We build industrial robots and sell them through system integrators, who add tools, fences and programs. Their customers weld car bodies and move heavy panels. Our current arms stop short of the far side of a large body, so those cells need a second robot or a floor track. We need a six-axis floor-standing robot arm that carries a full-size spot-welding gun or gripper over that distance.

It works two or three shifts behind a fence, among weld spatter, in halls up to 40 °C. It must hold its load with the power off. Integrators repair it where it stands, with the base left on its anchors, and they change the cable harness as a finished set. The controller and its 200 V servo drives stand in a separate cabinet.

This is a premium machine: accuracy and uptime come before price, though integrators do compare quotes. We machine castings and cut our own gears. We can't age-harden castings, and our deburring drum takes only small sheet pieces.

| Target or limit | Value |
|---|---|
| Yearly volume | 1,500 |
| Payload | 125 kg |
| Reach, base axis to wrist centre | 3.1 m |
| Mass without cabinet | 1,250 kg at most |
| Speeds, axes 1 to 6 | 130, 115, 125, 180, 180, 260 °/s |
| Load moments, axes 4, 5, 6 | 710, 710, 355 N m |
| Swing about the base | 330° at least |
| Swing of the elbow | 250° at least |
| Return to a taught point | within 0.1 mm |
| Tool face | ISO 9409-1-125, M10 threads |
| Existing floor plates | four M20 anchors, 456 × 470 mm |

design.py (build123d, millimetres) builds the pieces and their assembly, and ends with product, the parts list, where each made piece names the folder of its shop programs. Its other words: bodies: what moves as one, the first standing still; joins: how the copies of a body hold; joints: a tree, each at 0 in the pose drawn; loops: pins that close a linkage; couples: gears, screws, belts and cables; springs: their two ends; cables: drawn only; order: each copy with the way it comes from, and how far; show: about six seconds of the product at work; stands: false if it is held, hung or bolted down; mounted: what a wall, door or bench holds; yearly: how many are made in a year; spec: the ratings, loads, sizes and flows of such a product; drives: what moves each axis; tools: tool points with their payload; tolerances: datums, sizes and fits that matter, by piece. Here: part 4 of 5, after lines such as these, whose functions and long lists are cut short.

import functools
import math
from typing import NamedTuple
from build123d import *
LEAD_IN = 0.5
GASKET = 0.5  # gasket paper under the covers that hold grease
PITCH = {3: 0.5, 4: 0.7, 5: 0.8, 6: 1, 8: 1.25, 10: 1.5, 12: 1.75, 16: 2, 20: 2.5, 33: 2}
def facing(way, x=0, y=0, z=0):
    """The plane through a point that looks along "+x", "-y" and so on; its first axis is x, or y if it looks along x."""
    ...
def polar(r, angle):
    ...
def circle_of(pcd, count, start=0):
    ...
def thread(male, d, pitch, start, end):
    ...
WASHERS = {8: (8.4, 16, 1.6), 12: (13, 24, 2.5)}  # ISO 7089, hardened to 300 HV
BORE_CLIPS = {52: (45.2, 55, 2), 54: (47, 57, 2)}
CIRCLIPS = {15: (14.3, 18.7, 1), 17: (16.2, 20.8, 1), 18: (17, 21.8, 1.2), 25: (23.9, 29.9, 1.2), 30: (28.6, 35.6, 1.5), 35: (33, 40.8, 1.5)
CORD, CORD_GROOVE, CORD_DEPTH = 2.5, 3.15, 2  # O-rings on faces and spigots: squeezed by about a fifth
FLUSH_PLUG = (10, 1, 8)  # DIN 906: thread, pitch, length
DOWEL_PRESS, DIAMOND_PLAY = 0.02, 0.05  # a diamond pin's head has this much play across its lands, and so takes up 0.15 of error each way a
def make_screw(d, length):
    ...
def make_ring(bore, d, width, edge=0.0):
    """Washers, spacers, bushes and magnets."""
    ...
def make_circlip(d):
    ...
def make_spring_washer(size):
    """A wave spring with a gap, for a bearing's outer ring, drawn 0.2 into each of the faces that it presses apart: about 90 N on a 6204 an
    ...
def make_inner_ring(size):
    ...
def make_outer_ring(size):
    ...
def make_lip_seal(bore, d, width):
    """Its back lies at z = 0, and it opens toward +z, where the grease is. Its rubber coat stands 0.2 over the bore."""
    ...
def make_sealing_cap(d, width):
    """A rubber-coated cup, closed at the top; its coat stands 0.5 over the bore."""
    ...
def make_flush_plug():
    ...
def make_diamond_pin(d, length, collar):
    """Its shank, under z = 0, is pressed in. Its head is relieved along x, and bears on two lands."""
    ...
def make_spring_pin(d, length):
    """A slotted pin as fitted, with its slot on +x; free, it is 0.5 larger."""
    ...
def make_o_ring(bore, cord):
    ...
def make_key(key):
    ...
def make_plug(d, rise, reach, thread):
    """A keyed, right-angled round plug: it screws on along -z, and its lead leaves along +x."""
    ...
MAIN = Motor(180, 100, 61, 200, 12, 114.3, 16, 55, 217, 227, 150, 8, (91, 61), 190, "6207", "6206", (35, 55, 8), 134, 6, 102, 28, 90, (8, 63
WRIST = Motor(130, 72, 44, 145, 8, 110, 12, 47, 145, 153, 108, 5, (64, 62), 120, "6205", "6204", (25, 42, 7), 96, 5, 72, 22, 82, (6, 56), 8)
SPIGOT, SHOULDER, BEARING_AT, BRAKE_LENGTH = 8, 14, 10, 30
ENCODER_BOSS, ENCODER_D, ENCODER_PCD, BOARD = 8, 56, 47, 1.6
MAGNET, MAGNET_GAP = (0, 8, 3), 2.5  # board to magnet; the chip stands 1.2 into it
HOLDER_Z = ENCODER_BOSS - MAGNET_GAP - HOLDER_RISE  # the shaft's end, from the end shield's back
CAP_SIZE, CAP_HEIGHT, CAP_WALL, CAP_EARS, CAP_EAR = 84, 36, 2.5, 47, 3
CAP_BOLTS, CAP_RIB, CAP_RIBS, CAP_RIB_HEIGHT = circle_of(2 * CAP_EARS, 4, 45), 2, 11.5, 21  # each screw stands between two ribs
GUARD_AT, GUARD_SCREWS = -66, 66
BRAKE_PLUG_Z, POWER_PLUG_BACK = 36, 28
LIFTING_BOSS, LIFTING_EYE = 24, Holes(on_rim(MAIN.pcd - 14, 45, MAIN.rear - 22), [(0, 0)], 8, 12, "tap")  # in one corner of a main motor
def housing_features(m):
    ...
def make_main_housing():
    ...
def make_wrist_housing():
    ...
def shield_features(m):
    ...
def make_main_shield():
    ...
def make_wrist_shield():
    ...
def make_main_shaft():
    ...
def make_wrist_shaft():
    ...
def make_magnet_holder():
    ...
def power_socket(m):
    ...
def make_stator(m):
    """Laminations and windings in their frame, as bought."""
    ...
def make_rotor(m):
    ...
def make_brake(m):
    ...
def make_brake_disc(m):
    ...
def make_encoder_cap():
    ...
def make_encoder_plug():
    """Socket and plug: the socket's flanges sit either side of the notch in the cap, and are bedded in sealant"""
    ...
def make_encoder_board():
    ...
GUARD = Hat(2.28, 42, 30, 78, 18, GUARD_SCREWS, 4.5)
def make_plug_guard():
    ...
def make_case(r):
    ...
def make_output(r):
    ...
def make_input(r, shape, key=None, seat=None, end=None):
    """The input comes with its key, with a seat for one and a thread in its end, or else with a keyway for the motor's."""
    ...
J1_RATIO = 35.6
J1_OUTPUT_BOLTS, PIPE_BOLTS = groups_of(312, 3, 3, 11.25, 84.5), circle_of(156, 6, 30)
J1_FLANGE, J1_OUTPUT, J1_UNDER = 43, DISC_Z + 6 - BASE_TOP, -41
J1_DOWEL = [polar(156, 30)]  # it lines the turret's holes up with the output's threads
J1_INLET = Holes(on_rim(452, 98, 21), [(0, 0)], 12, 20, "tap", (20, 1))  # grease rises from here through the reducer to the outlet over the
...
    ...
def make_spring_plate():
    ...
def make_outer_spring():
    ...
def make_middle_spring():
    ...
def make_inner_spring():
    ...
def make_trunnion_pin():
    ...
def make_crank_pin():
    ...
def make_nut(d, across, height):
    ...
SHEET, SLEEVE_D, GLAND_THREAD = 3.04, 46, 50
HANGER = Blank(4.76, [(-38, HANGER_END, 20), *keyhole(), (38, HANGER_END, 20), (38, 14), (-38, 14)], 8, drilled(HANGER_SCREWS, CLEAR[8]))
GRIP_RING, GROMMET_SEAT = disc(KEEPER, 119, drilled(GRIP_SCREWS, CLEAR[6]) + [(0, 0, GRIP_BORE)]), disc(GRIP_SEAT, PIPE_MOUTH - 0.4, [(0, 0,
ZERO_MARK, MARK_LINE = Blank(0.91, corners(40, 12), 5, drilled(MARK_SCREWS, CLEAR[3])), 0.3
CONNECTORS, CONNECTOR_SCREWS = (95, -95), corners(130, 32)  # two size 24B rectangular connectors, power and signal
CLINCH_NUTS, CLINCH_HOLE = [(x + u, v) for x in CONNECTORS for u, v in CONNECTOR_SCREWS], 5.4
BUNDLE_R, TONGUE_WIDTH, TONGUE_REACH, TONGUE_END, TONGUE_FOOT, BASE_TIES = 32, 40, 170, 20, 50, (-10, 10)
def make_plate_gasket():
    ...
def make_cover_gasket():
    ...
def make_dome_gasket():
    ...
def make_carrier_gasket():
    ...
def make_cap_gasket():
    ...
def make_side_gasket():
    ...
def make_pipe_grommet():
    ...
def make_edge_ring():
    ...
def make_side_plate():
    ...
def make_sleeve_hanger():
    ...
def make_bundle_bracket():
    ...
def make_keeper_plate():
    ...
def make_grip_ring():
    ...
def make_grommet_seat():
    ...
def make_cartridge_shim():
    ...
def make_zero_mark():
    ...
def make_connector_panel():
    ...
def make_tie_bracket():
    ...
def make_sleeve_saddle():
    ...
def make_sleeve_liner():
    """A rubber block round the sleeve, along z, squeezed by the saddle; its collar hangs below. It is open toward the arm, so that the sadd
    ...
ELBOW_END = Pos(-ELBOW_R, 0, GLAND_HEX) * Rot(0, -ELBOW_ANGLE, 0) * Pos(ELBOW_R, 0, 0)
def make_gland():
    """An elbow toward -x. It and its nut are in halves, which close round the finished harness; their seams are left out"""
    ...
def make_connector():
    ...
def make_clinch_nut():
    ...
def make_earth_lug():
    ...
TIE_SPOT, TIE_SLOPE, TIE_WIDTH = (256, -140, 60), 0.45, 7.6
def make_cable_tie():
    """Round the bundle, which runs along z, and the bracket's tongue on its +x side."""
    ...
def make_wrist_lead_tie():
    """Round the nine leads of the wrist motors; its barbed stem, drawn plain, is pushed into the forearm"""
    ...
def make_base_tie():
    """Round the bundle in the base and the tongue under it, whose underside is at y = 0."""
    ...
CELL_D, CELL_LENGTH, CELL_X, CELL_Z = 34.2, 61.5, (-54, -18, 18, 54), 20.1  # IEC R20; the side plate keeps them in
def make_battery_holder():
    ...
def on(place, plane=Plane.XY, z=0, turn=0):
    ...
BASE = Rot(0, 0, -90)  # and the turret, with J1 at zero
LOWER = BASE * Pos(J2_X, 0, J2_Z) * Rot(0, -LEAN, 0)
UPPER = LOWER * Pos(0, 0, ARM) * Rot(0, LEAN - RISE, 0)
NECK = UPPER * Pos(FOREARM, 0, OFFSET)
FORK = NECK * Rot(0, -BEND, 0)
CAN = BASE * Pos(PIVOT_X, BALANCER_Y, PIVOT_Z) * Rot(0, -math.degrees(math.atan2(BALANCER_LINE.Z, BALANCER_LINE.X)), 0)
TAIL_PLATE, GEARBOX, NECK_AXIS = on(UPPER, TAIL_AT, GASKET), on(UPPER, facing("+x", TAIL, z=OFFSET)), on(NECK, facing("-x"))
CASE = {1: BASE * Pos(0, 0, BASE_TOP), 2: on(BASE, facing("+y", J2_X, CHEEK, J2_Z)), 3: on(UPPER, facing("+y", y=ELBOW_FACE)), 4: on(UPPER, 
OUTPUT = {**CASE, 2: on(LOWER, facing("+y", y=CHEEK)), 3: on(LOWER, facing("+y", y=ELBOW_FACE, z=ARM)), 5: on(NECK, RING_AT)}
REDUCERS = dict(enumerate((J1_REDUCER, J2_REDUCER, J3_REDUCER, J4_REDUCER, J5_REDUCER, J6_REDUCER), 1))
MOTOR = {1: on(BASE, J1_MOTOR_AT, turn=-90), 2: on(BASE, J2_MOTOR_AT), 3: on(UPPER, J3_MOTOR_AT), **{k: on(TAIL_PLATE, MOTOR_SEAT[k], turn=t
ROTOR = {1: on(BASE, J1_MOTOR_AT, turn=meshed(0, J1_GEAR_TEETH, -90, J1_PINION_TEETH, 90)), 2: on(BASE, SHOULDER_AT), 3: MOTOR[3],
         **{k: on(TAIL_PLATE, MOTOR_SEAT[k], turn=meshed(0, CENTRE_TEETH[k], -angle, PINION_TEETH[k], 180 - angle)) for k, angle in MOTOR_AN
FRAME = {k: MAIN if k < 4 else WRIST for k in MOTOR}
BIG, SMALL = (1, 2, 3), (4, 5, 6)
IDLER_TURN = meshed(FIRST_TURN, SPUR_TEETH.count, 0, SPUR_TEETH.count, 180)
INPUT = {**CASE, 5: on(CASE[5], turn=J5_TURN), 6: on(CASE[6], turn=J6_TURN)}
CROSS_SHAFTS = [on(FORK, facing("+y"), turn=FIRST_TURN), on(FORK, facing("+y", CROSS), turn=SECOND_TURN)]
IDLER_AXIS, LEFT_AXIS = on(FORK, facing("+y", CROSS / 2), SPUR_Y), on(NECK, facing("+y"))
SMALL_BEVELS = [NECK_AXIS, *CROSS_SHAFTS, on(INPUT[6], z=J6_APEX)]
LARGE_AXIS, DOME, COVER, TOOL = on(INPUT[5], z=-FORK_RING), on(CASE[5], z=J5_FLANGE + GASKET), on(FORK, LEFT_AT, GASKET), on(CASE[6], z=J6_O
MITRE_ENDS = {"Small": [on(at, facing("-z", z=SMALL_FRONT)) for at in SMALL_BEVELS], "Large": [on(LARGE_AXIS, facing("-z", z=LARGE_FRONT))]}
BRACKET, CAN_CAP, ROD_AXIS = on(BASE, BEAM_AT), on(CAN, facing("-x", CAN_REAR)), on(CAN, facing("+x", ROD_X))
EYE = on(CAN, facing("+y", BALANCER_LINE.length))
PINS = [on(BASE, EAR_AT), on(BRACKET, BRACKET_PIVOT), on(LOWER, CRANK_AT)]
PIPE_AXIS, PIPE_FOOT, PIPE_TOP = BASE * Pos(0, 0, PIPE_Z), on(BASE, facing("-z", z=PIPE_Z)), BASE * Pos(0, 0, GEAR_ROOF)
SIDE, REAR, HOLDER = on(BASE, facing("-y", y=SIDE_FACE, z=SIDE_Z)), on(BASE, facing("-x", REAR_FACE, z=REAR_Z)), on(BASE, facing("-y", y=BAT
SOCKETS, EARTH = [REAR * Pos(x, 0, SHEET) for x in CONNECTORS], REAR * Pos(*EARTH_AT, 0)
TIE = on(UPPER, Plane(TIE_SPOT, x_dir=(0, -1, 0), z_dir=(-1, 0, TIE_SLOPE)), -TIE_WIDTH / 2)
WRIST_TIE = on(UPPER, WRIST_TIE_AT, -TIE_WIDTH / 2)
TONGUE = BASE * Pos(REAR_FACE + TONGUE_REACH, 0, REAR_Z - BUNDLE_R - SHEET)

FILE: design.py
SADDLES = [on(LOWER, at) for at in SADDLE_AT]
LINERS = [on(at, facing("-y", 0, SADDLE.length / 2, SADDLE.height / 2)) for at in SADDLES]
HANGERS = [on(BASE, TURRET_HANGER_AT), on(UPPER, HANGER_AT)]
# The turret's elbow leads the sleeve down, under the balancer's rod; the forearm's leads it back, toward the J3 axis
GLANDS = [at * Pos(0, -HANGER_REACH, HANGER.t) * Rot(0, 0, turn) for at, turn in zip(HANGERS, (0, 155))]
COLLARS = [at * ELBOW_END for at in GLANDS]
MARKS = [on(BASE, J1_MARK_AT), on(LOWER, J2_MARK_AT), on(UPPER, J3_MARK_AT)]
GUARDS = [MOTOR[k] * Pos(0, GUARD_AT, MAIN.shield) for k in BIG]
ENCODER = {k: on(MOTOR[k], z=FRAME[k].shield) for k in MOTOR}
POWER_PLUG, SMALL_POWER_PLUG, BRAKE_PLUG = (28, 40, 56, 20), (22, 26, 42, 16), (15, 17, 32, 12)  # diameter, rise, reach, thread
POWER = {k: on(MOTOR[k], power_socket(FRAME[k]).at, turn=-90) for k in MOTOR}
BRAKE = {k: on(MOTOR[k], facing("-y", y=-FRAME[k].size / 2, z=BRAKE_PLUG_Z), turn=180 if k in (1, 2, 4, 5) else 0) for k in MOTOR}


def heads(holes, *places):
    return [head for place in places for head in holes.heads(place)]


def spots(points, z, *places):
    return [place * Pos(x, y, z) for place in places for x, y in points]


def motors(which):
    return [MOTOR[k] for k in which]


def shaft_end(k, z=0):
    """The plane of a pinion's end face, looking away from the motor."""
    return on(ROTOR[k], facing("-z", z=-FRAME[k].reach - 1), z)


# Socket screws, class 12.9: thread, length, and where each head bears.
# All go in with thread locker, as do the balancer's nut and eye; the plugs are sealing bolts, coated with sealant. Neither is drawn
# Forearm and motor housings come from the foundry heat-treated to T6. The screws of the J3 and J4 cases go three diameters deep, and are tightened to 45 to 60 and 18 to 24 kN: they strip at 141 and 60 kN
# (80 and 34 even as cast), and J3 holds 15 kN m by friction alone, against a peak of 11. The other screws in aluminium are tightened to a third of their proof load; those of the motors' flanges have captive washers
MOTOR_WASHERS = {size: heads(housing_features(m)[2]["flange_bolts"], *motors(which)) for size, m, which in (("Main", MAIN, BIG), ("Wrist", WRIST, SMALL))}
SCREWS = {
    **{f"J{k} case screw": (d, length, heads(REDUCERS[k].case_holes, CASE[k])) for k, d, length in ((1, 12, 60), (2, 12, 45), (3, 12, 60), (4, 8, 40), (5, 8, 25), (6, 8, 25))},
    "J1 output screw": (16, 70, spots(J1_OUTPUT_BOLTS, J1_SCREW_SEAT, BASE)),
    "J2 output screw": (16, 45, heads(ARM_OUTER["j2_screws"], LOWER)),
    "J3 output screw": (16, 45, heads(ARM_OUTER["j3_screws"], LOWER)),
    "J4 output screw": (8, 30, spots(J4_OUTPUT_BOLTS, J4_OUTPUT + NECK_FLANGE, OUTPUT[4])),
    "J5 output screw": (8, 85, heads(J5_REDUCER.output_holes[0], OUTPUT[5])),
    "Flange screw": (12, 25, heads(FLANGE_HOLES["screws"], TOOL)),
    "Pipe screw": (8, 25, heads(PIPE_HOLES, PIPE_AXIS)),
    "Grip screw": (6, 14, spots(GRIP_SCREWS, GRIP_RING.t, PIPE_TOP)),
    "Main motor screw": (12, 40, [on(at, z=WASHERS[12][2]) for at in MOTOR_WASHERS["Main"]]),
    "Wrist motor screw": (8, 30, [on(at, z=WASHERS[8][2]) for at in MOTOR_WASHERS["Wrist"]]),
    "Main tie screw": (MAIN.tie, MAIN.tie_length, heads(shield_features(MAIN)[1]["tie_screws"], *motors(BIG))),
    "Wrist tie screw": (WRIST.tie, WRIST.tie_length, heads(shield_features(WRIST)[1]["tie_screws"], *motors(SMALL))),
    "Main brake screw": (6, 40, heads(MAIN.brake_screws(MAIN.brake_face + BRAKE_LENGTH, 0, "drill"), *motors(BIG))),
    "Wrist brake screw": (5, 40, heads(WRIST.brake_screws(WRIST.brake_face + BRAKE_LENGTH, 0, "drill"), *motors(SMALL))),
    "Board screw": (3, 6, spots(circle_of(ENCODER_PCD, 2), ENCODER_BOSS + BOARD, *ENCODER.values())),
    "Encoder cap screw": (4, 8, spots(CAP_BOLTS, CAP_EAR, *ENCODER.values())),
    "Guard screw": (4, 8, heads(GUARD.holes, *GUARDS)),
    "J1 pinion screw": (10, 20, [shaft_end(1, 3)]),
    "Wrist pinion screw": (8, 16, [shaft_end(k, 3) for k in SMALL]),
    **{f"{size} bevel screw": (d, length, [on(at, z=MITRE_WASHERS[size][2]) for at in MITRE_ENDS[size]]) for size, d, length in (("Small", 5, 12), ("Large", 8, 16))},
    "Motor plate screw": (8, 40, heads(PLATE_OUTER["screws"], TAIL_PLATE)),
    "Cartridge screw": (5, 16, heads(CARTRIDGE_HOLES, NECK_AXIS)),
    "Carrier screw": (6, 25, heads(CARRIER_HOLES, LEFT_AXIS)),
    "Gear cover screw": (6, 30, heads(COVER_HOLES["screws"], COVER)),
    "Dome screw": (5, 25, heads(DOME_HOLES["screws"], DOME)),
    "Balancer cap screw": (6, 20, heads(CAP_HOLES["screws"], CAN_CAP)),
    "Bracket screw": (16, 60, heads(BRACKET_OUTER["bolts"], BRACKET)),
    "Keeper screw": (6, 12, spots(PIN_SCREWS, KEEPER, *PINS)),

    "Side plate screw": (8, 16, spots(SIDE_SCREWS, SHEET, SIDE)),
    "Panel screw": (8, 16, spots(PANEL_SCREWS, SHEET, REAR)),
    "Connector screw": (4, 10, spots(CONNECTOR_SCREWS, 4, *SOCKETS)),
    "Earth screw": (6, 12, [on(EARTH, z=1)]),
    "Holder screw": (5, 8, spots(BASE_JIG["holder_screws"].points, 3, HOLDER)),
    "Saddle screw": (8, 12, heads(SADDLE.holes, *SADDLES)),
    "Hanger screw": (8, 16, spots(HANGER_SCREWS, HANGER.t, *HANGERS)),
    "Bundle screw": (8, 16, spots(BUNDLE_SCREWS, SHEET, on(UPPER, BUNDLE_AT))),
    "Mark screw": (3, 6, spots(MARK_SCREWS, ZERO_MARK.t, *MARKS)),
    "Grease plug": (12, 16, heads(J1_INLET, CASE[1]) + heads(TURRET_JIG["grease_outlet"], BASE) + heads(TURRET_RIGHT["grease_ports"], BASE)
                    + heads(FOREARM_RIGHT["grease_ports"], UPPER) + heads(PLATE_OUTER["grease_ports"], TAIL_PLATE)),  # an inlet and an outlet for J1, J2, J3 and the rear gearbox
    "Bulkhead plug": (8, 12, heads(FIXTURE_HOLES["along"], UPPER)),
    "Wrist grease plug": (8, 10, heads(DOME_PORT, DOME) + heads(FORK_RIGHT["grease_port"], FORK)),
}

# Ball bearings: size, then for each copy its place and the bodies of its inner and outer ring
STATORS = {1: "turret", 2: "turret", 3: "forearm", 4: "forearm", 5: "forearm", 6: "forearm"}
BALL_BEARINGS = {
    **{f"{name} front bearing": (m.front_bearing, [(on(ROTOR[k], z=BEARING_AT), f"J{k} rotor", STATORS[k]) for k in which]) for name, m, which in (("Main", MAIN, BIG), ("Wrist", WRIST, SMALL))},
    **{f"{name} rear bearing": (m.rear_bearing, [(on(ROTOR[k], z=m.rear_bearing_at), f"J{k} rotor", STATORS[k]) for k in which]) for name, m, which in (("Main", MAIN, BIG), ("Wrist", WRIST, SMALL))},
    "J1 gear bearing": ("6824", [(BASE * Pos(0, 0, J1_BEARING_Z), "J1 gear", "turret")]),
    "J4 gear bearing": ("6014", [(on(GEARBOX, z=J4_BEARING_X - TAIL), "J4 shaft", "forearm")]),
    "J5 gear bearing": ("6910", [(on(GEARBOX, z=GEAR_Z[4]), "J5 shaft", "J4 shaft")]),
    "J6 gear bearing": ("6807", [(on(GEARBOX, z=GEAR_Z[5]), "J6 shaft", "J5 shaft")]),
    **{f"J{k} steady bearing": (size, [(on(GEARBOX, z=STEADY_Z[k]), f"J{k} shaft", f"J{k - 1} shaft")]) for k, size in STEADIES.items()},
    "Tail bearing": ("6904", [(TAIL_PLATE, "J6 shaft", "forearm")]),
    "Cartridge bearing": ("6010", [(on(NECK_AXIS, z=z), "J5 shaft", "wrist body") for z in (CARTRIDGE_FRONT, CARTRIDGE_BACK - 16)]),
    "Nose bearing": ("6202", [(on(NECK_AXIS, z=SMALL_SEAT), "J6 shaft", "J5 shaft")]),
    "Neck bearing": ("6803", [(on(NECK_AXIS, z=J5_TAIL - 5), "J6 shaft", "J5 shaft")]),
    "Cross bearing": ("6304", [(on(at, z=z), shaft, holder) for at, shaft, holder in zip(CROSS_SHAFTS, ("first cross shaft", "second cross shaft"), ("wrist body", "fork")) for z in CROSS_BEARINGS]),
    "Fork bearing": ("6818", [(on(LEFT_AXIS, z=SUPPORT_Y), "wrist body", "fork")]),
    "Idler bearing": ("6202", [(on(IDLER_AXIS, z=z), "fork", "idler") for z in IDLER_BEARINGS]),
}
OPEN_BEARINGS = ("Cross bearing", "Idler bearing", "Fork bearing", "Nose bearing")  # they run in the wrist's grease, which passes from the dome's plug to the fork's and the J6 reducer's; the others are sealed


def screws(name):
    d, length, places = SCREWS[name]
    return [place * make_screw(d, length) for place in places]


def rings(name, make):
    size, copies = BALL_BEARINGS[name]
    return [place * make(size) for place, *_ in copies]


def face_ring(k, n=0):
    bore, z, side = REDUCERS[k].face_seals[n]
    return on(OUTPUT[k], z=z - side * (CORD_DEPTH - CORD / 2)) * make_o_ring(bore, CORD)


def dowels(name):
    d, length, places = DOWELS[name]
    return [on(place, z=-length / 2) * make_ring(0, d + DOWEL_PRESS, length, LEAD_IN) for place in places]


def diamond_pins(name):
    d, length, collar, places = DIAMOND_PINS[name]
    return [place * make_diamond_pin(d, length, collar) for place in places]


def relieved(place, at, toward=(0, 0), z=0):
    """A diamond or spring pin's place: its relief or slot lies in line with the spigot's axis or the round dowel."""
    return on(place * Pos(*at, z), turn=math.degrees(math.atan2(at[1] - toward[1], at[0] - toward[0])))


# Hardened dowels: diameter, length, and the middle of each
DOWELS = {"Dowel": (8, 20, spots(PLATE_DOWELS[1:], -1, TAIL_PLATE) + spots(COVER_DOWELS[1:], -GASKET / 2, COVER)), "Bracket dowel": (12, 40, spots(BRACKET_DOWELS, 0, BRACKET))}
# Diamond pins: diameter, length, whether it has a collar, and the middle of each
DIAMOND_PINS = {"Diamond dowel": (8, 20, True, [relieved(TAIL_PLATE, *PLATE_DOWELS, -GASKET), relieved(COVER, *COVER_DOWELS, -GASKET)]), "Turret dowel": (12, 40, False, [relieved(OUTPUT[1], *J1_DOWEL, z=J1_OUTPUT)]),
                "J3 dowel": (12, 40, True, [relieved(CASE[3], *J3_DOWEL)]), "J4 dowel": (6, 28, True, [relieved(CASE[4], *J4_DOWEL)])}
FLUSH_PLUGS = [on(at, z=-0.3) for at in [*heads(J4_PORTS[0], CASE[4]), *heads(J4_PORTS[1], CASE[4]), *heads(J6_PORT, CASE[6])]]
MOTOR_SEAL_Z = -2 - CORD_GROOVE / 2
J4_SEAL, FORK_SEAL, SEALING_CAP = (70, 90, 10), (90, 110, 8), (22, 4)
J1_WASHER, WRIST_WASHER = (11, 34, 3), (9, 28, 3)
ROD_NUT, GLAND_NUT = (ROD_THREAD, 50, 28.7), (GLAND_THREAD, 58, 7)

if __name__ == "__main__":
    main = dict(housing=make_main_housing(), shield=make_main_shield(), shaft=make_main_shaft(), stator=make_stator(MAIN), rotor=make_rotor(MAIN), brake=make_brake(MAIN), disc=make_brake_disc(MAIN))
    wrist = dict(housing=make_wrist_housing(), shield=make_wrist_shield(), shaft=make_wrist_shaft(), stator=make_stator(WRIST), rotor=make_rotor(WRIST), brake=make_brake(WRIST), disc=make_brake_disc(WRIST))
    board, cap, encoder_plug, guard = make_encoder_board(), make_encoder_cap(), make_encoder_plug(), make_plug_guard()
    small_bevel, spur_gear, cross_shaft, trunnion_pin, keeper = make_small_bevel(), make_spur_gear(), make_cross_shaft(), make_trunnion_pin(), make_keeper_plate()
    saddle, liner, hanger, gland, gland_nut, connector, mark = make_sleeve_saddle(), make_sleeve_liner(), make_sleeve_hanger(), make_gland(), make_nut(*GLAND_NUT), make_connector(), make_zero_mark()
    cap_gasket, clinch_nut, magnet_holder, flush_plug, base_tie = make_cap_gasket(), make_clinch_nut(), make_magnet_holder(), make_flush_plug(), make_base_tie()
    tubes, grommet, drive_pin = {4: make_j4_drive_shaft(), 5: make_j5_drive_shaft(), 6: make_j6_drive_shaft()}, make_pipe_grommet(), make_spring_pin(*DRIVE_PIN)
    assembly = Compound(children=[
        BASE * make_base(),  # Base-1
        BASE * make_turret(),  # Turret-1
        LOWER * make_lower_arm(),  # Lower arm-1
        UPPER * make_forearm(),  # Forearm-1
        NECK * make_wrist_body(),  # Wrist body-1
        FORK * make_fork(),  # Fork-1
        DOME * make_dome(),  # Dome-1
        COVER * make_gear_cover(),  # Gear cover-1
        TOOL * make_tool_flange(),  # Tool flange-1
        TAIL_PLATE * make_motor_plate(),  # Motor plate-1
        on(TAIL_PLATE, z=-GASKET) * make_plate_gasket(),  # Plate gasket-1
        on(COVER, z=-GASKET) * make_cover_gasket(),  # Cover gasket-1
        on(DOME, z=-GASKET) * make_dome_gasket(),  # Dome gasket-1
        on(LEFT_AXIS, z=BODY_SIDE) * make_carrier_gasket(),  # Carrier gasket-1
        *dowels("Dowel"),  # Dowel
        *diamond_pins("Diamond dowel"),  # Diamond dowel
        *[relieved(TOOL, at) * drive_pin for at in DRIVE_PINS],  # Drive pin
        *dowels("Bracket dowel"),  # Bracket dowel
        *diamond_pins("Turret dowel"),  # Turret dowel
        *diamond_pins("J3 dowel"),  # J3 dowel
        *diamond_pins("J4 dowel"),  # J4 dowel
        on(TOOL, z=RECESS_FLOOR - 1 - SEALING_CAP[1]) * make_sealing_cap(*SEALING_CAP),  # Sealing cap-1
        CASE[1] * make_case(J1_REDUCER),  # J1 reducer case-1
        OUTPUT[1] * make_output(J1_REDUCER),  # J1 reducer output-1
        INPUT[1] * make_input(J1_REDUCER, J1_INPUT, J1_KEY),  # J1 reducer input-1
        on(CASE[1], z=J1_REDUCER.seal_at) * make_o_ring(*J1_REDUCER.seal),  # J1 O-ring-1
        face_ring(1),  # J1 face ring-1
        CASE[2] * make_case(J2_REDUCER),  # J2 reducer case-1
        OUTPUT[2] * make_output(J2_REDUCER),  # J2 reducer output-1
        INPUT[2] * make_input(J2_REDUCER, J2_INPUT),  # J2 reducer input-1
        on(CASE[2], z=J2_REDUCER.seal_at) * make_o_ring(*J2_REDUCER.seal),  # J2 O-ring-1
        face_ring(2),  # J2 face ring-1
        CASE[3] * make_case(J3_REDUCER),  # J3 reducer case-1
        OUTPUT[3] * make_output(J3_REDUCER),  # J3 reducer output-1
        INPUT[3] * make_input(J3_REDUCER, J3_INPUT),  # J3 reducer input-1
        on(CASE[3], z=J3_REDUCER.seal_at) * make_o_ring(*J3_REDUCER.seal),  # J3 O-ring-1
        face_ring(3),  # J3 face ring-1
        CASE[4] * make_case(J4_REDUCER),  # J4 reducer case-1
        OUTPUT[4] * make_output(J4_REDUCER),  # J4 reducer output-1
        INPUT[4] * make_input(J4_REDUCER, J4_INPUT, J4_KEY),  # J4 reducer input-1
        on(CASE[4], z=J4_REDUCER.seal_at) * make_o_ring(*J4_REDUCER.seal),  # J4 O-ring-1
        face_ring(4),  # J4 face ring-1
        *[on(OUTPUT[4], at) * make_lip_seal(*J4_INPUT_SEAL) for at in J4_INPUT_SEALS],  # J4 input seal
        *[at * flush_plug for at in FLUSH_PLUGS],  # Flush plug
        CASE[5] * make_case(J5_REDUCER),  # J5 reducer case-1
        OUTPUT[5] * make_output(J5_REDUCER),  # J5 reducer output-1
        INPUT[5] * make_input(J5_REDUCER, J5_INPUT, seat=J5_KEY, end=INPUT_THREADS[5]),  # J5 reducer input-1
        on(CASE[5], z=J5_REDUCER.seal_at) * make_o_ring(*J5_REDUCER.seal),  # J5 O-ring-1
        face_ring(5),  # J5 face ring-1
        on(CASE[5], z=CORD_DEPTH - CORD / 2) * make_o_ring(J5_FLANGE_SEAL, CORD),  # J5 flange ring-1
        CASE[6] * make_case(J6_REDUCER),  # J6 reducer case-1
        OUTPUT[6] * make_output(J6_REDUCER),  # J6 reducer output-1
        INPUT[6] * make_input(J6_REDUCER, J6_INPUT, seat=J6_KEY, end=INPUT_THREADS[6]),  # J6 reducer input-1
        on(CASE[6], z=J6_REDUCER.seal_at) * make_o_ring(*J6_REDUCER.seal),  # J6 O-ring-1
        face_ring(6),  # J6 face ring-1
        face_ring(1, 1),  # J1 foot ring-1
        *[MOTOR[k] * main["housing"] for k in BIG],  # Main motor housing
        *[MOTOR[k] * main["shield"] for k in BIG],  # Main end shield
        *[MOTOR[k] * main["stator"] for k in BIG],  # Main stator
        *[MOTOR[k] * main["brake"] for k in BIG],  # Main brake
        *[ROTOR[k] * main["shaft"] for k in BIG],  # Main motor shaft
        *[ROTOR[k] * main["rotor"] for k in BIG],  # Main rotor
        *[ROTOR[k] * main["disc"] for k in BIG],  # Main brake disc
        *[ROTOR[k] * make_key(MAIN.shaft_key) for k in BIG],  # Main key
        *[ROTOR[k] * make_key(MAIN.brake_key) for k in BIG],  # Main brake key
        *[on(ROTOR[k], z=MAIN.brake_face + BRAKE_LENGTH) * make_circlip(MAIN.hub) for k in BIG],  # Main brake circlip
        *[on(MOTOR[k], z=MAIN.rear) * make_spring_washer(MAIN.rear_bearing) for k in BIG],  # Main spring washer
        *[on(ROTOR[k], z=BEARING_AT - CIRCLIPS[MAIN.journal][2]) * make_circlip(MAIN.journal) for k in BIG],  # Main bearing circlip
        *[on(MOTOR[k], facing("-z", z=MAIN.seal[2] - SPIGOT)) * make_lip_seal(*MAIN.seal) for k in BIG],  # Main shaft seal
        *[at * make_ring(*WASHERS[MAIN.bolt]) for at in MOTOR_WASHERS["Main"]],  # Main motor washer
        *[on(MOTOR[k], z=MOTOR_SEAL_Z) * make_o_ring(*MAIN.o_ring) for k in BIG],  # Main O-ring
        *[POWER[k] * make_plug(*POWER_PLUG) for k in BIG],  # Main power plug
        *[MOTOR[k] * wrist["housing"] for k in SMALL],  # Wrist motor housing
        *[MOTOR[k] * wrist["shield"] for k in SMALL],  # Wrist end shield
        *[MOTOR[k] * wrist["stator"] for k in SMALL],  # Wrist stator
        *[MOTOR[k] * wrist["brake"] for k in SMALL],  # Wrist brake
        *[ROTOR[k] * wrist["shaft"] for k in SMALL],  # Wrist motor shaft
        *[ROTOR[k] * wrist["rotor"] for k in SMALL],  # Wrist rotor
        *[ROTOR[k] * wrist["disc"] for k in SMALL],  # Wrist brake disc
        *[ROTOR[k] * make_key(WRIST.shaft_key) for k in SMALL],  # Wrist key
        *[ROTOR[k] * make_key(WRIST.brake_key) for k in SMALL],  # Wrist brake key
        *[on(ROTOR[k], z=WRIST.brake_face + BRAKE_LENGTH) * make_circlip(WRIST.hub) for k in SMALL],  # Wrist brake circlip
        *[on(MOTOR[k], z=WRIST.rear) * make_spring_washer(WRIST.rear_bearing) for k in SMALL],  # Wrist spring washer
        *[on(ROTOR[k], z=BEARING_AT - CIRCLIPS[WRIST.journal][2]) * make_circlip(WRIST.journal) for k in SMALL],  # Wrist bearing circlip
        *[on(MOTOR[k], facing("-z", z=WRIST.seal[2] - SPIGOT)) * make_lip_seal(*WRIST.seal) for k in SMALL],  # Wrist shaft seal
        *[at * make_ring(*WASHERS[WRIST.bolt]) for at in MOTOR_WASHERS["Wrist"]],  # Wrist motor washer
        *[on(MOTOR[k], z=MOTOR_SEAL_Z) * make_o_ring(*WRIST.o_ring) for k in SMALL],  # Wrist O-ring
        *[POWER[k] * make_plug(*SMALL_POWER_PLUG) for k in SMALL],  # Wrist power plug
        *[at * make_plug(*BRAKE_PLUG) for at in BRAKE.values()],  # Brake plug
        *[on(at, z=HOLDER_Z) * magnet_holder for at in ENCODER.values()],  # Magnet holder
        *[on(at, z=ENCODER_BOSS - MAGNET_GAP - MAGNET[2]) * make_ring(*MAGNET) for at in ENCODER.values()],  # Encoder magnet
        *[on(at, z=ENCODER_BOSS) * board for at in ENCODER.values()],  # Encoder board
        *[at * cap_gasket for at in ENCODER.values()],  # Cap gasket
        *[at * encoder_plug for at in ENCODER.values()],  # Encoder plug
        *[at * cap for at in ENCODER.values()],  # Encoder cap
        *[at * guard for at in GUARDS],  # Plug guard
        BASE * Pos(0, 0, J1_GEAR_Z) * make_j1_gear(),  # J1 gear-1
        BASE * Pos(0, 0, J1_GEAR_Z + J1_HUB) * make_circlip(120),  # J1 circlip-1
        ROTOR[1] * make_j1_pinion(),  # J1 pinion-1
        shaft_end(1) * make_ring(*J1_WASHER),  # J1 end washer-1
        PIPE_AXIS * make_cable_pipe(),  # Cable pipe-1
        PIPE_AXIS * make_pipe_flange(),  # Pipe flange-1
        BASE * Pos(0, 0, PIPE_SEAL_Z + CORD_GROOVE / 2) * make_o_ring(*PIPE_SEAL),  # Pipe O-ring-1
        BASE * Pos(0, 0, GRIP_Z) * make_grommet_seat(),  # Grommet seat-1
        *[BASE * Pos(0, 0, GRIP_Z + GRIP_SEAT + (n + 0.5) * GROMMET_SQUEEZED - GROMMET / 2) * grommet for n in range(GROMMETS)],  # Pipe grommet
        PIPE_TOP * make_grip_ring(),  # Grip ring-1
        on(PIPE_AXIS, z=-PIPE_FLANGE) * make_edge_ring(),  # Edge ring-1
        ROTOR[4] * make_j4_pinion(),  # J4 pinion-1
        GEARBOX * make_j4_gear(),  # J4 gear-1
        *[on(GEARBOX, z=z) * tubes[4] for z in (TUBE_START[4], SPOOL_Z[4] + SPOOL)],  # J4 drive shaft

        on(GEARBOX, z=SPOOL_Z[4]) * make_j4_spool(),  # J4 spool-1
        on(GEARBOX, z=COUPLING_Z[4]) * make_j4_coupling(),  # J4 coupling-1
        ROTOR[5] * make_j5_pinion(),  # J5 pinion-1
        GEARBOX * make_j5_gear(),  # J5 gear-1
        *[on(GEARBOX, z=z) * tubes[5] for z in (TUBE_START[5], SPOOL_Z[5] + SPOOL)],  # J5 drive shaft
        on(GEARBOX, z=SPOOL_Z[5]) * make_j5_spool(),  # J5 spool-1
        on(GEARBOX, z=COUPLING_Z[5]) * make_j5_coupling(),  # J5 coupling-1
        ROTOR[6] * make_j6_pinion(),  # J6 pinion-1
        GEARBOX * make_j6_gear(),  # J6 gear-1
        *[on(GEARBOX, z=z) * tubes[6] for z in (TUBE_START[6], SPOOL_Z[6] + SPOOL)],  # J6 drive shaft
        on(GEARBOX, z=SPOOL_Z[6]) * make_j6_spool(),  # J6 spool-1
        on(GEARBOX, z=COUPLING_Z[6]) * make_j6_coupling(),  # J6 coupling-1
        *[shaft_end(k) * make_ring(*WRIST_WASHER) for k in SMALL],  # Wrist end washer
        on(GEARBOX, facing("-z", z=J4_BEARING_X - TAIL + 22 + J4_SEAL[2])) * make_lip_seal(*J4_SEAL),  # Gearbox seal-1
        on(GEARBOX, facing("-z", z=NEST_SEAL_Z[5])) * make_lip_seal(*NEST_SEALS[5]),  # J5 gear seal-1
        on(GEARBOX, facing("-z", z=NEST_SEAL_Z[6])) * make_lip_seal(*NEST_SEALS[6]),  # J6 gear seal-1
        on(TAIL_PLATE, z=9) * make_ring(*SHIMS["Tail shim"]),  # Tail shim-1
        NECK_AXIS * make_cartridge(),  # Cartridge-1
        on(NECK_AXIS, facing("-z", z=CARTRIDGE_SEAL_Z)) * make_lip_seal(*CARTRIDGE_SEAL),  # Cartridge seal-1
        on(NECK_AXIS, z=CARTRIDGE_RING_Z + CORD_GROOVE / 2) * make_o_ring(*CARTRIDGE_RING),  # Cartridge O-ring-1
        NECK_AXIS * make_j5_pinion_shaft(),  # J5 pinion shaft-1
        on(NECK_AXIS, z=CARTRIDGE_FLANGE - CARTRIDGE_SHIM) * make_cartridge_shim(),  # Cartridge shim-1
        NECK_AXIS * make_large_pinion(),  # Large bevel pinion-1
        on(NECK_AXIS, facing("-z", z=NOSE_SEAL_Z)) * make_lip_seal(NOSE_LAND[0], *NOSE_SEAL[1:]),  # Nose seal-1
        NECK_AXIS * make_key(PINION_KEY),  # Pinion key-1
        on(NECK_AXIS, z=CARTRIDGE_BACK) * make_lock_nut(),  # Lock nut-1
        NECK_AXIS * make_j6_pinion_shaft(),  # J6 pinion shaft-1
        on(NECK_AXIS, z=J5_TAIL) * make_circlip(17),  # Neck circlip-1
        LARGE_AXIS * make_large_bevel(),  # Large bevel gear-1
        INPUT[5] * make_key(J5_KEY),  # Large bevel key-1
        on(LARGE_AXIS, z=LARGE_BACK) * make_ring(*SHIMS["Large shim"]),  # Large shim-1
        MITRE_ENDS["Large"][0] * make_ring(*MITRE_WASHERS["Large"]),  # Large bevel washer-1
        *[at * small_bevel for at in SMALL_BEVELS],  # Small bevel gear
        *[at * make_key(SMALL_KEY) for at in SMALL_BEVELS],  # Small bevel key
        *[on(at, z=SMALL_BACK) * make_ring(*SHIMS["Small shim"]) for at in SMALL_BEVELS],  # Small shim
        *[at * make_ring(*MITRE_WASHERS["Small"]) for at in MITRE_ENDS["Small"]],  # Small bevel washer
        on(IDLER_AXIS, z=IDLER_BEARINGS[0] - CIRCLIPS[15][2]) * make_circlip(15),  # Small circlip-1
        *[at * cross_shaft for at in CROSS_SHAFTS],  # Cross shaft
        *[on(at, z=SPUR_Y) * spur_gear for at in CROSS_SHAFTS],  # Spur gear
        *[at * make_key(SPUR_KEY) for at in CROSS_SHAFTS],  # Spur key
        *[on(at, z=SPUR_Y + SPUR_WIDTH) * make_circlip(18) for at in CROSS_SHAFTS],  # Spur circlip
        *[on(at, z=CROSS_SHIM_Y) * make_ring(*SHIMS["Cross shim"]) for at in CROSS_SHAFTS],  # Cross shim
        *[on(at, z=CROSS_CLIP[1]) * make_circlip(CROSS_SEAT) for at in CROSS_SHAFTS],  # Bore circlip
        on(IDLER_AXIS, turn=IDLER_TURN) * make_idler(),  # Idler-1
        IDLER_AXIS * make_idler_pin(),  # Idler pin-1
        LEFT_AXIS * make_carrier(),  # Carrier-1
        on(LEFT_AXIS, z=SUPPORT_Y - FORK_SEAL[2]) * make_lip_seal(*FORK_SEAL),  # Fork seal-1
        CAN * make_balancer_can(),  # Balancer can-1
        CAN_CAP * make_balancer_cap(),  # Balancer cap-1
        ROD_AXIS * make_balancer_rod(),  # Balancer rod-1
        ROD_AXIS * make_spring_plate(),  # Spring plate-1
        on(ROD_AXIS, z=-SPRING_PLATE - ROD_NUT[2]) * make_nut(*ROD_NUT),  # Rod nut-1
        ROD_AXIS * make_outer_spring(),  # Outer spring-1
        ROD_AXIS * make_middle_spring(),  # Middle spring-1
        on(ROD_AXIS, z=SPRING_STEP) * make_inner_spring(),  # Inner spring-1
        EYE * make_rod_eye(),  # Rod eye-1
        on(EYE, z=-EYE_WIDTH / 2) * make_bush(PIN_D, BUSH_D, EYE_WIDTH),  # Eye bush-1
        on(CAN, facing("+x", CAN_NOSE - GUIDE_SUNK - GUIDE_BUSH[2])) * make_bush(*GUIDE_BUSH),  # Guide bush-1
        on(CAN, facing("+x", CAN_NOSE - GUIDE_SUNK)) * make_circlip(GUIDE_BUSH[1]),  # Guide circlip-1
        *[on(CAN, side["bush_seat"].at, -TRUNNION_BUSH) * make_bush(PIN_D, BUSH_D, TRUNNION_BUSH) for side in CAN_SIDES],  # Trunnion bush
        BRACKET * make_balancer_bracket(),  # Balancer bracket-1
        *[at * trunnion_pin for at in PINS[:2]],  # Trunnion pin
        PINS[2] * make_crank_pin(),  # Crank pin-1
        *[at * keeper for at in PINS],  # Keeper plate
        SIDE * make_side_plate(),  # Side plate-1
        on(SIDE, z=-SIDE_REBATE) * make_side_gasket(),  # Side gasket-1
        on(BASE_JIG["battery_lead"].heads(BASE)[0], z=-12) * make_ring(4, 12.5, 7, LEAD_IN),  # Lead grommet-1
        HOLDER * make_battery_holder(),  # Battery holder-1
        *[on(HOLDER, facing("+y", x, 0, CELL_Z), -CELL_LENGTH / 2) * make_ring(0, CELL_D, CELL_LENGTH, LEAD_IN) for x in CELL_X],  # Cell
        REAR * make_connector_panel(),  # Connector panel-1
        TONGUE * make_tie_bracket(),  # Tie bracket-1
        *[on(TONGUE, facing("+x", x), -TIE_WIDTH / 2) * base_tie for x in BASE_TIES],  # Base tie
        *[at * connector for at in SOCKETS],  # Connector
        *[at * Rot(180, 0, 0) * clinch_nut for at in spots(CLINCH_NUTS, 0, REAR)],  # Clinch nut
        EARTH * make_earth_lug(),  # Earth lug-1
        *[at * saddle for at in SADDLES],  # Sleeve saddle
        *[at * liner for at in LINERS],  # Sleeve liner
        *[at * hanger for at in HANGERS],  # Sleeve hanger
        *[at * gland for at in GLANDS],  # Gland
        *[on(at, z=-HANGER.t - GLAND_NUT[2]) * gland_nut for at in GLANDS],  # Gland nut
        on(UPPER, BUNDLE_AT) * make_bundle_bracket(),  # Bundle bracket-1
        TIE * make_cable_tie(),  # Cable tie-1
        WRIST_TIE * make_wrist_lead_tie(),  # Wrist lead tie-1
        *[at * mark for at in MARKS],  # Zero mark
        *rings("Main front bearing", make_inner_ring),  # Main front bearing inner
        *rings("Main front bearing", make_outer_ring),  # Main front bearing outer
        *rings("Wrist front bearing", make_inner_ring),  # Wrist front bearing inner
        *rings("Wrist front bearing", make_outer_ring),  # Wrist front bearing outer
        *rings("Main rear bearing", make_inner_ring),  # Main rear bearing inner
        *rings("Main rear bearing", make_outer_ring),  # Main rear bearing outer
        *rings("Wrist rear bearing", make_inner_ring),  # Wrist rear bearing inner
        *rings("Wrist rear bearing", make_outer_ring),  # Wrist rear bearing outer
        *rings("J1 gear bearing", make_inner_ring),  # J1 gear bearing inner
        *rings("J1 gear bearing", make_outer_ring),  # J1 gear bearing outer
        *rings("J4 gear bearing", make_inner_ring),  # J4 gear bearing inner
        *rings("J4 gear bearing", make_outer_ring),  # J4 gear bearing outer
        *rings("J5 gear bearing", make_inner_ring),  # J5 gear bearing inner
        *rings("J5 gear bearing", make_outer_ring),  # J5 gear bearing outer
        *rings("J6 gear bearing", make_inner_ring),  # J6 gear bearing inner
        *rings("J6 gear bearing", make_outer_ring),  # J6 gear bearing outer
        *rings("J5 steady bearing", make_inner_ring),  # J5 steady bearing inner
        *rings("J5 steady bearing", make_outer_ring),  # J5 steady bearing outer
        *rings("J6 steady bearing", make_inner_ring),  # J6 steady bearing inner
        *rings("J6 steady bearing", make_outer_ring),  # J6 steady bearing outer
        *rings("Tail bearing", make_inner_ring),  # Tail bearing inner
        *rings("Tail bearing", make_outer_ring),  # Tail bearing outer
        *rings("Cartridge bearing", make_inner_ring),  # Cartridge bearing inner
        *rings("Cartridge bearing", make_outer_ring),  # Cartridge bearing outer
        *rings("Nose bearing", make_inner_ring),  # Nose bearing inner
        *rings("Nose bearing", make_outer_ring),  # Nose bearing outer
        *rings("Neck bearing", make_inner_ring),  # Neck bearing inner
        *rings("Neck bearing", make_outer_ring),  # Neck bearing outer
        *rings("Cross bearing", make_inner_ring),  # Cross bearing inner
        *rings("Cross bearing", make_outer_ring),  # Cross bearing outer
        *rings("Fork bearing", make_inner_ring),  # Fork bearing inner
        *rings("Fork bearing", make_outer_ring),  # Fork bearing outer
        *rings("Idler bearing", make_inner_ring),  # Idler bearing inner
        *rings("Idler bearing", make_outer_ring),  # Idler bearing outer
        *screws("J1 case screw"),  # J1 case screw
        *screws("J2 case screw"),  # J2 case screw
        *screws("J3 case screw"),  # J3 case screw
        *screws("J4 case screw"),  # J4 case screw
        *screws("J5 case screw"),  # J5 case screw
        *screws("J6 case screw"),  # J6 case screw
        *screws("J1 output screw"),  # J1 output screw
        *screws("J2 output screw"),  # J2 output screw
        *screws("J3 output screw"),  # J3 output screw
        *screws("J4 output screw"),  # J4 output screw
        *screws("J5 output screw"),  # J5 output screw
        *screws("Flange screw"),  # Flange screw
        *screws("Pipe screw"),  # Pipe screw
        *screws("Main motor screw"),  # Main motor screw
        *screws("Wrist motor screw"),  # Wrist motor screw
        *screws("Main tie screw"),  # Main tie screw
        *screws("Wrist tie screw"),  # Wrist tie screw
        *screws("Main brake screw"),  # Main brake screw
        *screws("Wrist brake screw"),  # Wrist brake screw
        *screws("Board screw"),  # Board screw
        *screws("Encoder cap screw"),  # Encoder cap screw
        *screws("Guard screw"),  # Guard screw
        *screws("J1 pinion screw"),  # J1 pinion screw
        *screws("Wrist pinion screw"),  # Wrist pinion screw
        *screws("Small bevel screw"),  # Small bevel screw
        *screws("Large bevel screw"),  # Large bevel screw
        *screws("Grip screw"),  # Grip screw
        *screws("Motor plate screw"),  # Motor plate screw
        *screws("Cartridge screw"),  # Cartridge screw
        *screws("Carrier screw"),  # Carrier screw
        *screws("Gear cover screw"),  # Gear cover screw
        *screws("Dome screw"),  # Dome screw
        *screws("Balancer cap screw"),  # Balancer cap screw
        *screws("Bracket screw"),  # Bracket screw
        *screws("Keeper screw"),  # Keeper screw
        *screws("Side plate screw"),  # Side plate screw
        *screws("Panel screw"),  # Panel screw
        *screws("Connector screw"),  # Connector screw
        *screws("Earth screw"),  # Earth screw
        *screws("Holder screw"),  # Holder screw
        *screws("Saddle screw"),  # Saddle screw
        *screws("Hanger screw"),  # Hanger screw
        *screws("Bundle screw"),  # Bundle screw
        *screws("Mark screw"),  # Mark screw
        *screws("Grease plug"),  # Grease plug
        *screws("Bulkhead plug"),  # Bulkhead plug
        *screws("Wrist grease plug"),  # Wrist grease plug
    ])


# ---------------------------------------------------------------- the product
def each(name, *numbers):
    return [f"{name}-{n}" for n in numbers or (1,)]


def one(*names):
    return [f"{name}-1" for name in names]


def bolts(name, share=1, of=1):
    """All screws of a name, or one of several equal shares of them."""
    count = len(SCREWS[name][2]) // of
    return each(name, *range((share - 1) * count + 1, share * count + 1))


def motor_washers(size, n):
    return each(f"{size} motor washer", *range(4 * n - 3, 4 * n + 1))


def small_mitre(n):
    return [f"Small {piece}-{n}" for piece in ("bevel gear", "bevel key", "shim", "bevel washer", "bevel screw")]


def bearing(name, n=1):
    return [f"{name} inner-{n}", f"{name} outer-{n}"]


def point(place, x=0, y=0, z=0):
    return [round(v, 3) for v in (place * Pos(x, y, z)).position]


def way(place, x=0, y=0, z=1):
    return [round(v, 6) for v in ((place * Pos(x, y, z)).position - place.position).normalized()]


def put(copies, place, travel, side=1):
    """A step that comes in along the z axis of a place, from above it or, with side -1, from below."""
    return {"put": [copies] if isinstance(copies, str) else copies, "from": way(place, z=side), "travel": travel}


def steer(copy, place, *moves):
    """A step of several straight moves, given in the axes of a place, from the seat outward."""
    return {"put": [copy], "path": [[round(v, 3) for v in (place * Pos(*move)).position - place.position] for move in moves]}


def drive_in(name, share=1, of=1):
    d, length, places = SCREWS[name]
    return put(bolts(name, share, of), places[(share - 1) * len(places) // of], length + 5)


def group(name, first, *steps):
    return {"group": name, "steps": [{"put": [first] if isinstance(first, str) else first}, *steps]}


def radial(place):
    return place * Rot(0, 90, 0)


def lay_key(copy, at):
    """It comes along its shaft from the -z end, and drops into its seat."""
    return {"put": [copy], "path": [[4.5 * v for v in way(radial(at))], [25 * v for v in way(at, z=-1)]]}


def reducer(k):
    return one(f"J{k} reducer case", f"J{k} reducer output", f"J{k} reducer input")


def motor_names(k):
    """A function that names this motor's copy of a piece, its size's name, and its number among the three of that size."""
    size, n = "Main" if k < 4 else "Wrist", (k - 1) % 3 + 1
    return lambda piece: f"{size} {piece}-{n}", size, n


def motor_steps(k):
    copy, size, n = motor_names(k)
    at, m = MOTOR[k], FRAME[k]
    gear = [put(f"J{k} pinion-1", at, 90, -1), put("J1 end washer-1" if k == 1 else copy("end washer"), at, 10, -1), drive_in("J1 pinion screw") if k == 1 else drive_in("Wrist pinion screw", n, 3)]
    guard = [put(f"Plug guard-{k}", at, 45), drive_in("Guard screw", n, 3)] if k in BIG else []
    washers, screws, under_boss = motor_washers(size, n), bolts(f"{size} motor screw", n, 3), int(k in BIG)  # one washer and screw come down beside the lifting boss
    fastening = [steer(piece, at, (0, 0, 45), (*polar(6, 45), 0), (0, 0, 200)) for piece in washers[:under_boss] + screws[:under_boss]] + [put(pieces[under_boss:], at, 45) for pieces in (washers, screws)]
    return [group(f"J{k} rotor", copy("motor shaft"), put(bearing(f"{size} front bearing", n), at, 130, -1), put(copy("bearing circlip"), at, 130, -1), put(copy("brake key"), radial(ROTOR[k]), 20), put([copy("brake"), copy("brake disc")], at, m.shield),
                  put(copy("brake circlip"), at, m.shield), put(copy("rotor"), at, m.shield), put(bearing(f"{size} rear bearing", n), at, 50), put(f"Magnet holder-{k}", at, 15), put(f"Encoder magnet-{k}", at, 10)),
            group(f"J{k} motor", copy("motor housing"), put(f"@J{k} rotor", at, 160), drive_in(f"{size} brake screw", n, 3), put(copy("shaft seal"), at, 100, -1), put(copy("stator"), at, m.shield), put(copy("spring washer"), at, 25),
                  put(copy("end shield"), at, 50), drive_in(f"{size} tie screw", n, 3), put(f"Encoder board-{k}", at, 20), drive_in("Board screw", k, 6), put(f"Cap gasket-{k}", at, 25),
                  put(f"Encoder plug-{k}", at, 30), put(f"Encoder cap-{k}", at, 45), drive_in("Encoder cap screw", k, 6), *guard,
                  put(copy("power plug"), POWER[k], 20), put(f"Brake plug-{k}", BRAKE[k], 20), put(copy("O-ring"), at, 100, -1), put(copy("key"), radial(ROTOR[k]), 20), *(gear if k not in (2, 3) else [])),
            put(f"@J{k} motor", at, 260), *fastening]


def motor_copies(k):
    """What stands still, and what turns."""
    copy, size, n = motor_names(k)
    fixed = [copy(piece) for piece in ("motor housing", "end shield", "stator", "brake", "shaft seal", "O-ring", "spring washer", "power plug")] + [f"{piece}-{k}" for piece in ("Brake plug", "Encoder board", "Cap gasket", "Encoder plug", "Encoder cap")]
    fixed += [screw for kind in ("motor", "tie", "brake") for screw in bolts(f"{size} {kind} screw", n, 3)] + bolts("Board screw", k, 6) + bolts("Encoder cap screw", k, 6) + motor_washers(size, n)
    fixed += [f"Plug guard-{k}", *bolts("Guard screw", n, 3)] if k in BIG else []
    drive = one("J1 pinion", "J1 end washer", "J1 pinion screw") if k == 1 else one(f"J{k} reducer input") if k in BIG else [f"J{k} pinion-1", copy("end washer"), copy("pinion screw")]
    return fixed, [copy(piece) for piece in ("motor shaft", "rotor", "brake disc", "key", "brake key", "brake circlip", "bearing circlip")] + [f"Magnet holder-{k}", f"Encoder magnet-{k}"] + drive


def bevel_steps(n):
    """Shim, key, gear, washer and screw of one of the four small mitres."""
    at = SMALL_BEVELS[n - 1]
    return [put(f"Small shim-{n}", at, 25, -1), lay_key(f"Small bevel key-{n}", at), put(f"Small bevel gear-{n}", at, 25, -1), put(f"Small bevel washer-{n}", at, 10, -1), drive_in("Small bevel screw", n, 4)]


def cross_steps(n):
    at = CROSS_SHAFTS[n - 1]
    return group(f"cross shaft {n}", f"Cross shaft-{n}", put(bearing("Cross bearing", 2 * n - 1), at, 40, -1), put(bearing("Cross bearing", 2 * n), at, 45), *bevel_steps(n + 1), put(f"Spur key-{n}", radial(at), 15))


def case_steps(k, first=()):
    return [group(f"J{k} reducer", reducer(k), put(f"J{k} O-ring-1", CASE[k], 90, -1), put(f"J{k} face ring-1", CASE[k], 130, REDUCERS[k].face_seals[0][2]), *first), put(f"@J{k} reducer", CASE[k], 130), drive_in(f"J{k} case screw")]


def shaft_steps(k, *after_welding):
    """Welded up from the gear forward; the inner two then get their bearings and seal from the front."""
    fitted = ((bearing(f"J{k} gear bearing"), GEAR_Z[k - 1]), (f"J{k} gear seal-1", NEST_SEAL_Z[k]), (bearing(f"J{k} steady bearing"), STEADY_Z[k])) if k in STEADIES else ()
    bearings = [put(copies, GEARBOX, COUPLING_Z[k] + 70 - z) for copies, z in fitted]
    return group(f"J{k} shaft", shaft_pieces(k)[0], *(put(copy, GEARBOX, 20) for copy in shaft_pieces(k)[1:]), *bearings, *after_welding)


def shaft_pieces(k):
    return [f"J{k} {copy}" for copy in ("gear-1", "drive shaft-1", "spool-1", "drive shaft-2", "coupling-1")]


GROMMET_STACK = each("Pipe grommet", *range(1, GROMMETS + 1))
BODIES = {
    "base": one("Base", "J1 reducer case", "J1 O-ring", "Grease plug"),
    "turret": one("Turret", "J1 reducer output", "Cable pipe", "Pipe flange", "Pipe O-ring", "Grommet seat", "Grip ring", "Edge ring", "J1 face ring", "J1 foot ring", "J2 reducer case", "J2 O-ring", "Balancer bracket", "Sleeve hanger", "Gland", "Gland nut", "Zero mark", "Turret dowel") + each("Trunnion pin", 1, 2) + each("Keeper plate", 1, 2)
    + each("Keeper screw", 1, 2, 3, 4) + each("Grease plug", 2, 3, 4) + bolts("Mark screw", 1, 3) + each("Bracket dowel", 1, 2) + GROMMET_STACK + bolts("Hanger screw", 1, 2) + [screw for name in ("J1 output", "Pipe", "Grip", "J2 case", "Bracket") for screw in bolts(f"{name} screw")],
    "lower arm": one("Lower arm", "J2 reducer output", "J3 reducer output", "J2 face ring", "J3 face ring", "Crank pin") + ["Keeper plate-3", "Zero mark-2"] + each("Sleeve saddle", 1, 2) + each("Sleeve liner", 1, 2) + bolts("Keeper screw", 3, 3) + bolts("Mark screw", 2, 3)
    + [screw for name in ("J2 output", "J3 output", "Saddle") for screw in bolts(f"{name} screw")],
    "forearm": one("Forearm", "Motor plate", "J3 reducer case", "J3 O-ring", "J4 reducer case", "J4 O-ring", "Gearbox seal", "Bundle bracket", "Cable tie", "Wrist lead tie", "Plate gasket", "Tail shim") + ["Sleeve hanger-2", "Gland-2", "Gland nut-2", "Zero mark-3"] + one("Dowel", "Diamond dowel")
    + bolts("Grease plug", 2, 2) + each("Flush plug", 1, 2) + one("J3 dowel", "J4 dowel") + bolts("Mark screw", 3, 3) + bolts("Hanger screw", 2, 2) + bolts("Bulkhead plug") + [screw for name in ("J3 case", "J4 case", "Motor plate", "Bundle") for screw in bolts(f"{name} screw")],
    "wrist body": one("Wrist body", "J4 reducer output", "J5 reducer output", "J4 face ring", "J5 face ring", "Cartridge", "Cartridge seal", "Cartridge O-ring", "Cartridge shim", "Carrier", "Carrier gasket", "Cross shim", "Bore circlip") + each("J4 input seal", 1, 2)
    + [screw for name in ("J4 output", "J5 output", "Cartridge", "Carrier") for screw in bolts(f"{name} screw")],
    "fork": one("Fork", "Dome", "Gear cover", "J5 reducer case", "J5 O-ring", "J5 flange ring", "J6 reducer case", "J6 O-ring", "Idler pin", "Fork seal", "Dome gasket", "Cover gasket") + ["Cross shim-2", "Bore circlip-2", "Small circlip-1", "Flush plug-3"] + ["Dowel-2", "Diamond dowel-2"] + bolts("Wrist grease plug")
    + [screw for name in ("J5 case", "J6 case", "Dome", "Gear cover") for screw in bolts(f"{name} screw")],
    "flange": one("Tool flange", "J6 reducer output", "J6 face ring", "Sealing cap") + each("Drive pin", 1, 2, 3) + bolts("Flange screw"),
    "J1 gear": one("J1 gear", "J1 reducer input", "J1 circlip"),
    "J4 shaft": shaft_pieces(4) + one("J4 reducer input", "J5 gear seal"),
    "J5 shaft": shaft_pieces(5) + one("J5 pinion shaft", "Large bevel pinion", "Pinion key", "Lock nut", "Nose seal", "J6 gear seal"),
    "J6 shaft": shaft_pieces(6) + one("J6 pinion shaft", "Neck circlip") + small_mitre(1),
    "J5 input": one("J5 reducer input", "Large bevel gear", "Large bevel key", "Large shim", "Large bevel washer", "Large bevel screw"),
    **{f"{name} cross shaft": [f"{piece}-{n}" for piece in ("Cross shaft", "Spur gear", "Spur key", "Spur circlip")] + small_mitre(n + 1) for n, name in ((1, "first"), (2, "second"))},
    "idler": one("Idler"),
    "J6 input": one("J6 reducer input") + small_mitre(4),
    "balancer can": one("Balancer can", "Balancer cap", "Guide bush", "Guide circlip", "Outer spring", "Middle spring", "Inner spring") + each("Trunnion bush", 1, 2) + bolts("Balancer cap screw"),
    "balancer rod": one("Balancer rod", "Spring plate", "Rod nut", "Rod eye", "Eye bush"),
}
for k in MOTOR:
    fixed, BODIES[f"J{k} rotor"] = motor_copies(k)
    BODIES[STATORS[k]] += fixed
for name, (_, copies) in BALL_BEARINGS.items():
    for n, (_, *holders) in enumerate(copies, 1):
        for copy, holder in zip(bearing(name, n), holders):
            BODIES[holder].append(copy)


def hinge(name, holder, moves, place, side=1, **words):
    return {"name": name, "type": "hinge", "on": holder, "moves": moves, "at": point(place), "axis": way(place, z=side), **words}


def shaft(name, holder, place, side=1):
    return hinge(name, holder, name, place, side)


def geared(follows, drive, ratio, follower, driver, **words):
    return {"follows": follows, "drive": drive, "ratio": ratio, "between": [follower, driver], **words}


def reduced(follows, k, ratio):
    return geared(follows, f"J{k}", ratio, f"J{k} reducer input-1", f"J{k} reducer output-1", unit=True)


def made(name, material, finish):
    return {name: {"folder": name.lower().replace(" ", "_"), "material": material, "finish": finish}}


def bought(name, what, finish="steel", **words):
    return {name: {"bought": what, "finish": finish, **words}}


def unit(what, **parts):
    """One bought unit in several pieces: finish, grams and threads of each."""
    return {name.replace("_", " "): {"bought": what, "finish": finish, "material": "steel", "grams": grams, **({"threads": threads[0]} if any(threads) else {})} for name, (finish, grams, *threads) in parts.items()}


def case_threads(r):
    flush = [thread(False, *FLUSH_PLUG[:2], holes.at.origin, holes.at.offset(-holes.depth).origin) for holes in r.drillings if holes.d == FLUSH_PLUG[0]]
    return flush + [t for holes in r.drillings if holes.kind == "tap" for t in holes.threads()]


def plug(name, what, size, grams):
    return bought(name, what, "black plastic", grams=grams, threads=[thread(True, size[3], PITCH[size[3]], (0, 0, 0), (0, 0, -8))])


def rubber(name, what, size):
    return bought(name, f"{what} {'x'.join(f'{v:g}' for v in size)} NBR", "black rubber", material="rubber NBR")


def key(name, k, steel="steel C45"):
    return bought(name, f"DIN 6885 key {k.width}x{k.sizes[0]}x{k.high - k.low:g}", material=steel)


def circlip(name, d):
    return bought(name, f"DIN {472 if d in BORE_CLIPS else 471} circlip {d}", "blackened steel", material="spring steel", flexible=True)


def spring_washer(name, size):
    return bought(name, f"wave spring washer for a ball bearing {size}", "blackened steel", material="spring steel", flexible=True)


def mitre_gear(name, mitre, key):
    return bought(name, f"lapped mitre gear, module {mitre.module:g}, {mitre.count} teeth, case-hardened to 60 HRC, bore {key.d:g} with keyway", material=GEAR_STEEL)


def bush(name, *size):
    return bought(name, f"self-lubricating plain bush {'x'.join(map(str, size))}", "bronze", material="phosphor bronze")


YELLOW, BLACK, RED = "#ffd500 paint", "#17181c paint", "#d8102c paint"
IRON, ALLOY, GEAR_STEEL, SHEET_STEEL, TOUGH_STEEL = "ductile iron", "aluminium A356", "case-hardening steel 16MnCr5", "steel DC01", "alloy steel 42CrMo4"

MADE = [
    ("cast iron", BLACK, ["Base"]),
    (IRON, YELLOW, ["Turret", "Lower arm", "Wrist body", "Fork", "Balancer can", "Balancer bracket", "Rod eye"]),
    (ALLOY, YELLOW, ["Forearm", "Dome", "Gear cover", "Balancer cap"]),
    (ALLOY, BLACK, ["Main motor housing", "Wrist motor housing"]),
    (ALLOY, RED, ["Main end shield", "Wrist end shield"]),
    ("aluminium 6061-T6", BLACK, ["Motor plate"]),
    (GEAR_STEEL, "steel", ["J1 gear", "J1 pinion", *(f"J{k} {piece}" for k in SMALL for piece in ("pinion", "gear")), "J5 pinion shaft", "J5 coupling", "J6 coupling", "Spur gear", "Idler"]),
    ("steel C45", "steel", ["Main motor shaft", "Wrist motor shaft", "Idler pin", "Carrier", "Cartridge", "Spring plate", "Trunnion pin", "Crank pin"]),
    (TOUGH_STEEL, "steel", ["J6 pinion shaft", "Cross shaft"]),
    ("brass C360", "brass", ["Magnet holder"]),
    ("hardened shaft steel", "steel", ["Balancer rod"]),
    ("steel C45", "blackened steel", ["Tool flange"]),
    ("structural steel S355", "steel", [*(f"J{k} {piece}" for k in SMALL for piece in ("drive shaft", "spool")), "J4 coupling", "Cable pipe", "Pipe flange"]),
    ("mild steel S235", "zinc steel", ["Keeper plate", "Grip ring", "Grommet seat"]),
    (SHEET_STEEL, "steel", ["Cartridge shim"]),
    ("spring steel", BLACK, [f"{name} spring" for name in SPRINGS]),
    ("structural steel S355", BLACK, ["Sleeve hanger"]),
    (SHEET_STEEL, BLACK, ["Side plate", "Connector panel", "Tie bracket", "Bundle bracket"]),
    (SHEET_STEEL, "blackened steel", ["Zero mark"]),
    (SHEET_STEEL, YELLOW, ["Sleeve saddle"]),
    (SHEET_STEEL, RED, ["Plug guard"]),
    ("PBT-GF30", "#d8102c plastic", ["Encoder cap"]),
    ("rubber NBR", "black rubber", ["Sleeve liner", "Pipe grommet", "Edge ring"]),
    ("card", "black rubber", ["Plate gasket", "Cover gasket", "Dome gasket", "Carrier gasket"]),  # oil-proof gasket paper
    ("foam", "black rubber", ["Cap gasket", "Side gasket"]),  # closed-cell nitrile; the cap's is self-adhesive
    ("FR4", "green plastic", ["Encoder board"]),
]
RATIOS = {1: J1_RATIO, 2: J2_RATIO, 3: J3_RATIO, 4: J4_RATIO, 5: J5_RATIO, 6: J6_RATIO}
REDUCER_GRAMS = {1: (38000, 58000, 6000), 2: (18000, 37000, 1700), 3: (12500, 23000, 1400), 4: (4000, 8500, 1100), 5: (3200, 6200, 600), 6: (3100, 4400, 200)}
PIECES = [
    *(made(name, material, finish) for material, finish, names in MADE for name in names),
    *(unit(f"cycloidal reducer J{k}, {RATIOS[k]}:1, with angular-contact main bearings and seals", **{
        f"J{k}_reducer_case": ("blackened steel", case, case_threads(REDUCERS[k])),
        f"J{k}_reducer_output": ("blackened steel", output, [t for holes in REDUCERS[k].output_holes if holes.kind == "tap" for t in holes.threads()]),
        f"J{k}_reducer_input": ("steel", first, INPUT_THREADS[k].threads() if k in INPUT_THREADS else [])}) for k, (case, output, first) in REDUCER_GRAMS.items()),
    *(rubber(f"J{k} O-ring", "O-ring", r.seal) for k, r in REDUCERS.items()),
    *(rubber(f"J{k} face ring", "O-ring", (r.face_seals[0][0], CORD)) for k, r in REDUCERS.items()), rubber("J1 foot ring", "O-ring", (J1_REDUCER.face_seals[1][0], CORD)),
    rubber("J5 flange ring", "O-ring", (J5_FLANGE_SEAL, CORD)), rubber("Cartridge O-ring", "O-ring", CARTRIDGE_RING),
    rubber("J4 input seal", "lip seal", J4_INPUT_SEAL), rubber("Cartridge seal", "lip seal", CARTRIDGE_SEAL), rubber("Nose seal", "lip seal", NOSE_SEAL), *(rubber(f"J{k} gear seal", "lip seal", size) for k, size in NEST_SEALS.items()),
    bought("Flush plug", "DIN 906 taper plug M10x1", "blackened steel", material="steel", threads=[thread(True, *FLUSH_PLUG[:2], (0, 0, 0), (0, 0, -FLUSH_PLUG[2]))]),
    *(bought(name, f"DIN 988 shim ring {'x'.join(map(str, size))}", material="steel") for name, size in SHIMS.items()),
    mitre_gear("Small bevel gear", SMALL_BEVEL, SMALL_KEY), mitre_gear("Large bevel gear", LARGE_BEVEL, LARGE_KEY), mitre_gear("Large bevel pinion", LARGE_BEVEL, PINION_KEY),
    *(bought(f"{name} bevel washer", f"shaft end washer {'x'.join(map(str, size))}", material="steel C45") for name, size in MITRE_WASHERS.items()),
    bought("Lock nut", "lock nut KMK 10 with locking insert, M50x1.5", material="steel", threads=[thread(False, LOCK_NUT[0], LOCK_PITCH, (0, 0, 0), (0, 0, LOCK_NUT[2]))]),
    rubber("Sealing cap", "end cap", SEALING_CAP), rubber("Lead grommet", "cable grommet", (4, 12, 7)),
    unit("frameless servo motor 200 V 5.5 kW, 30 N m at standstill, 4000 rpm at most", Main_stator=(BLACK, 11500, power_socket(MAIN).threads() + LIFTING_EYE.threads()), Main_rotor=("steel", 5000)),
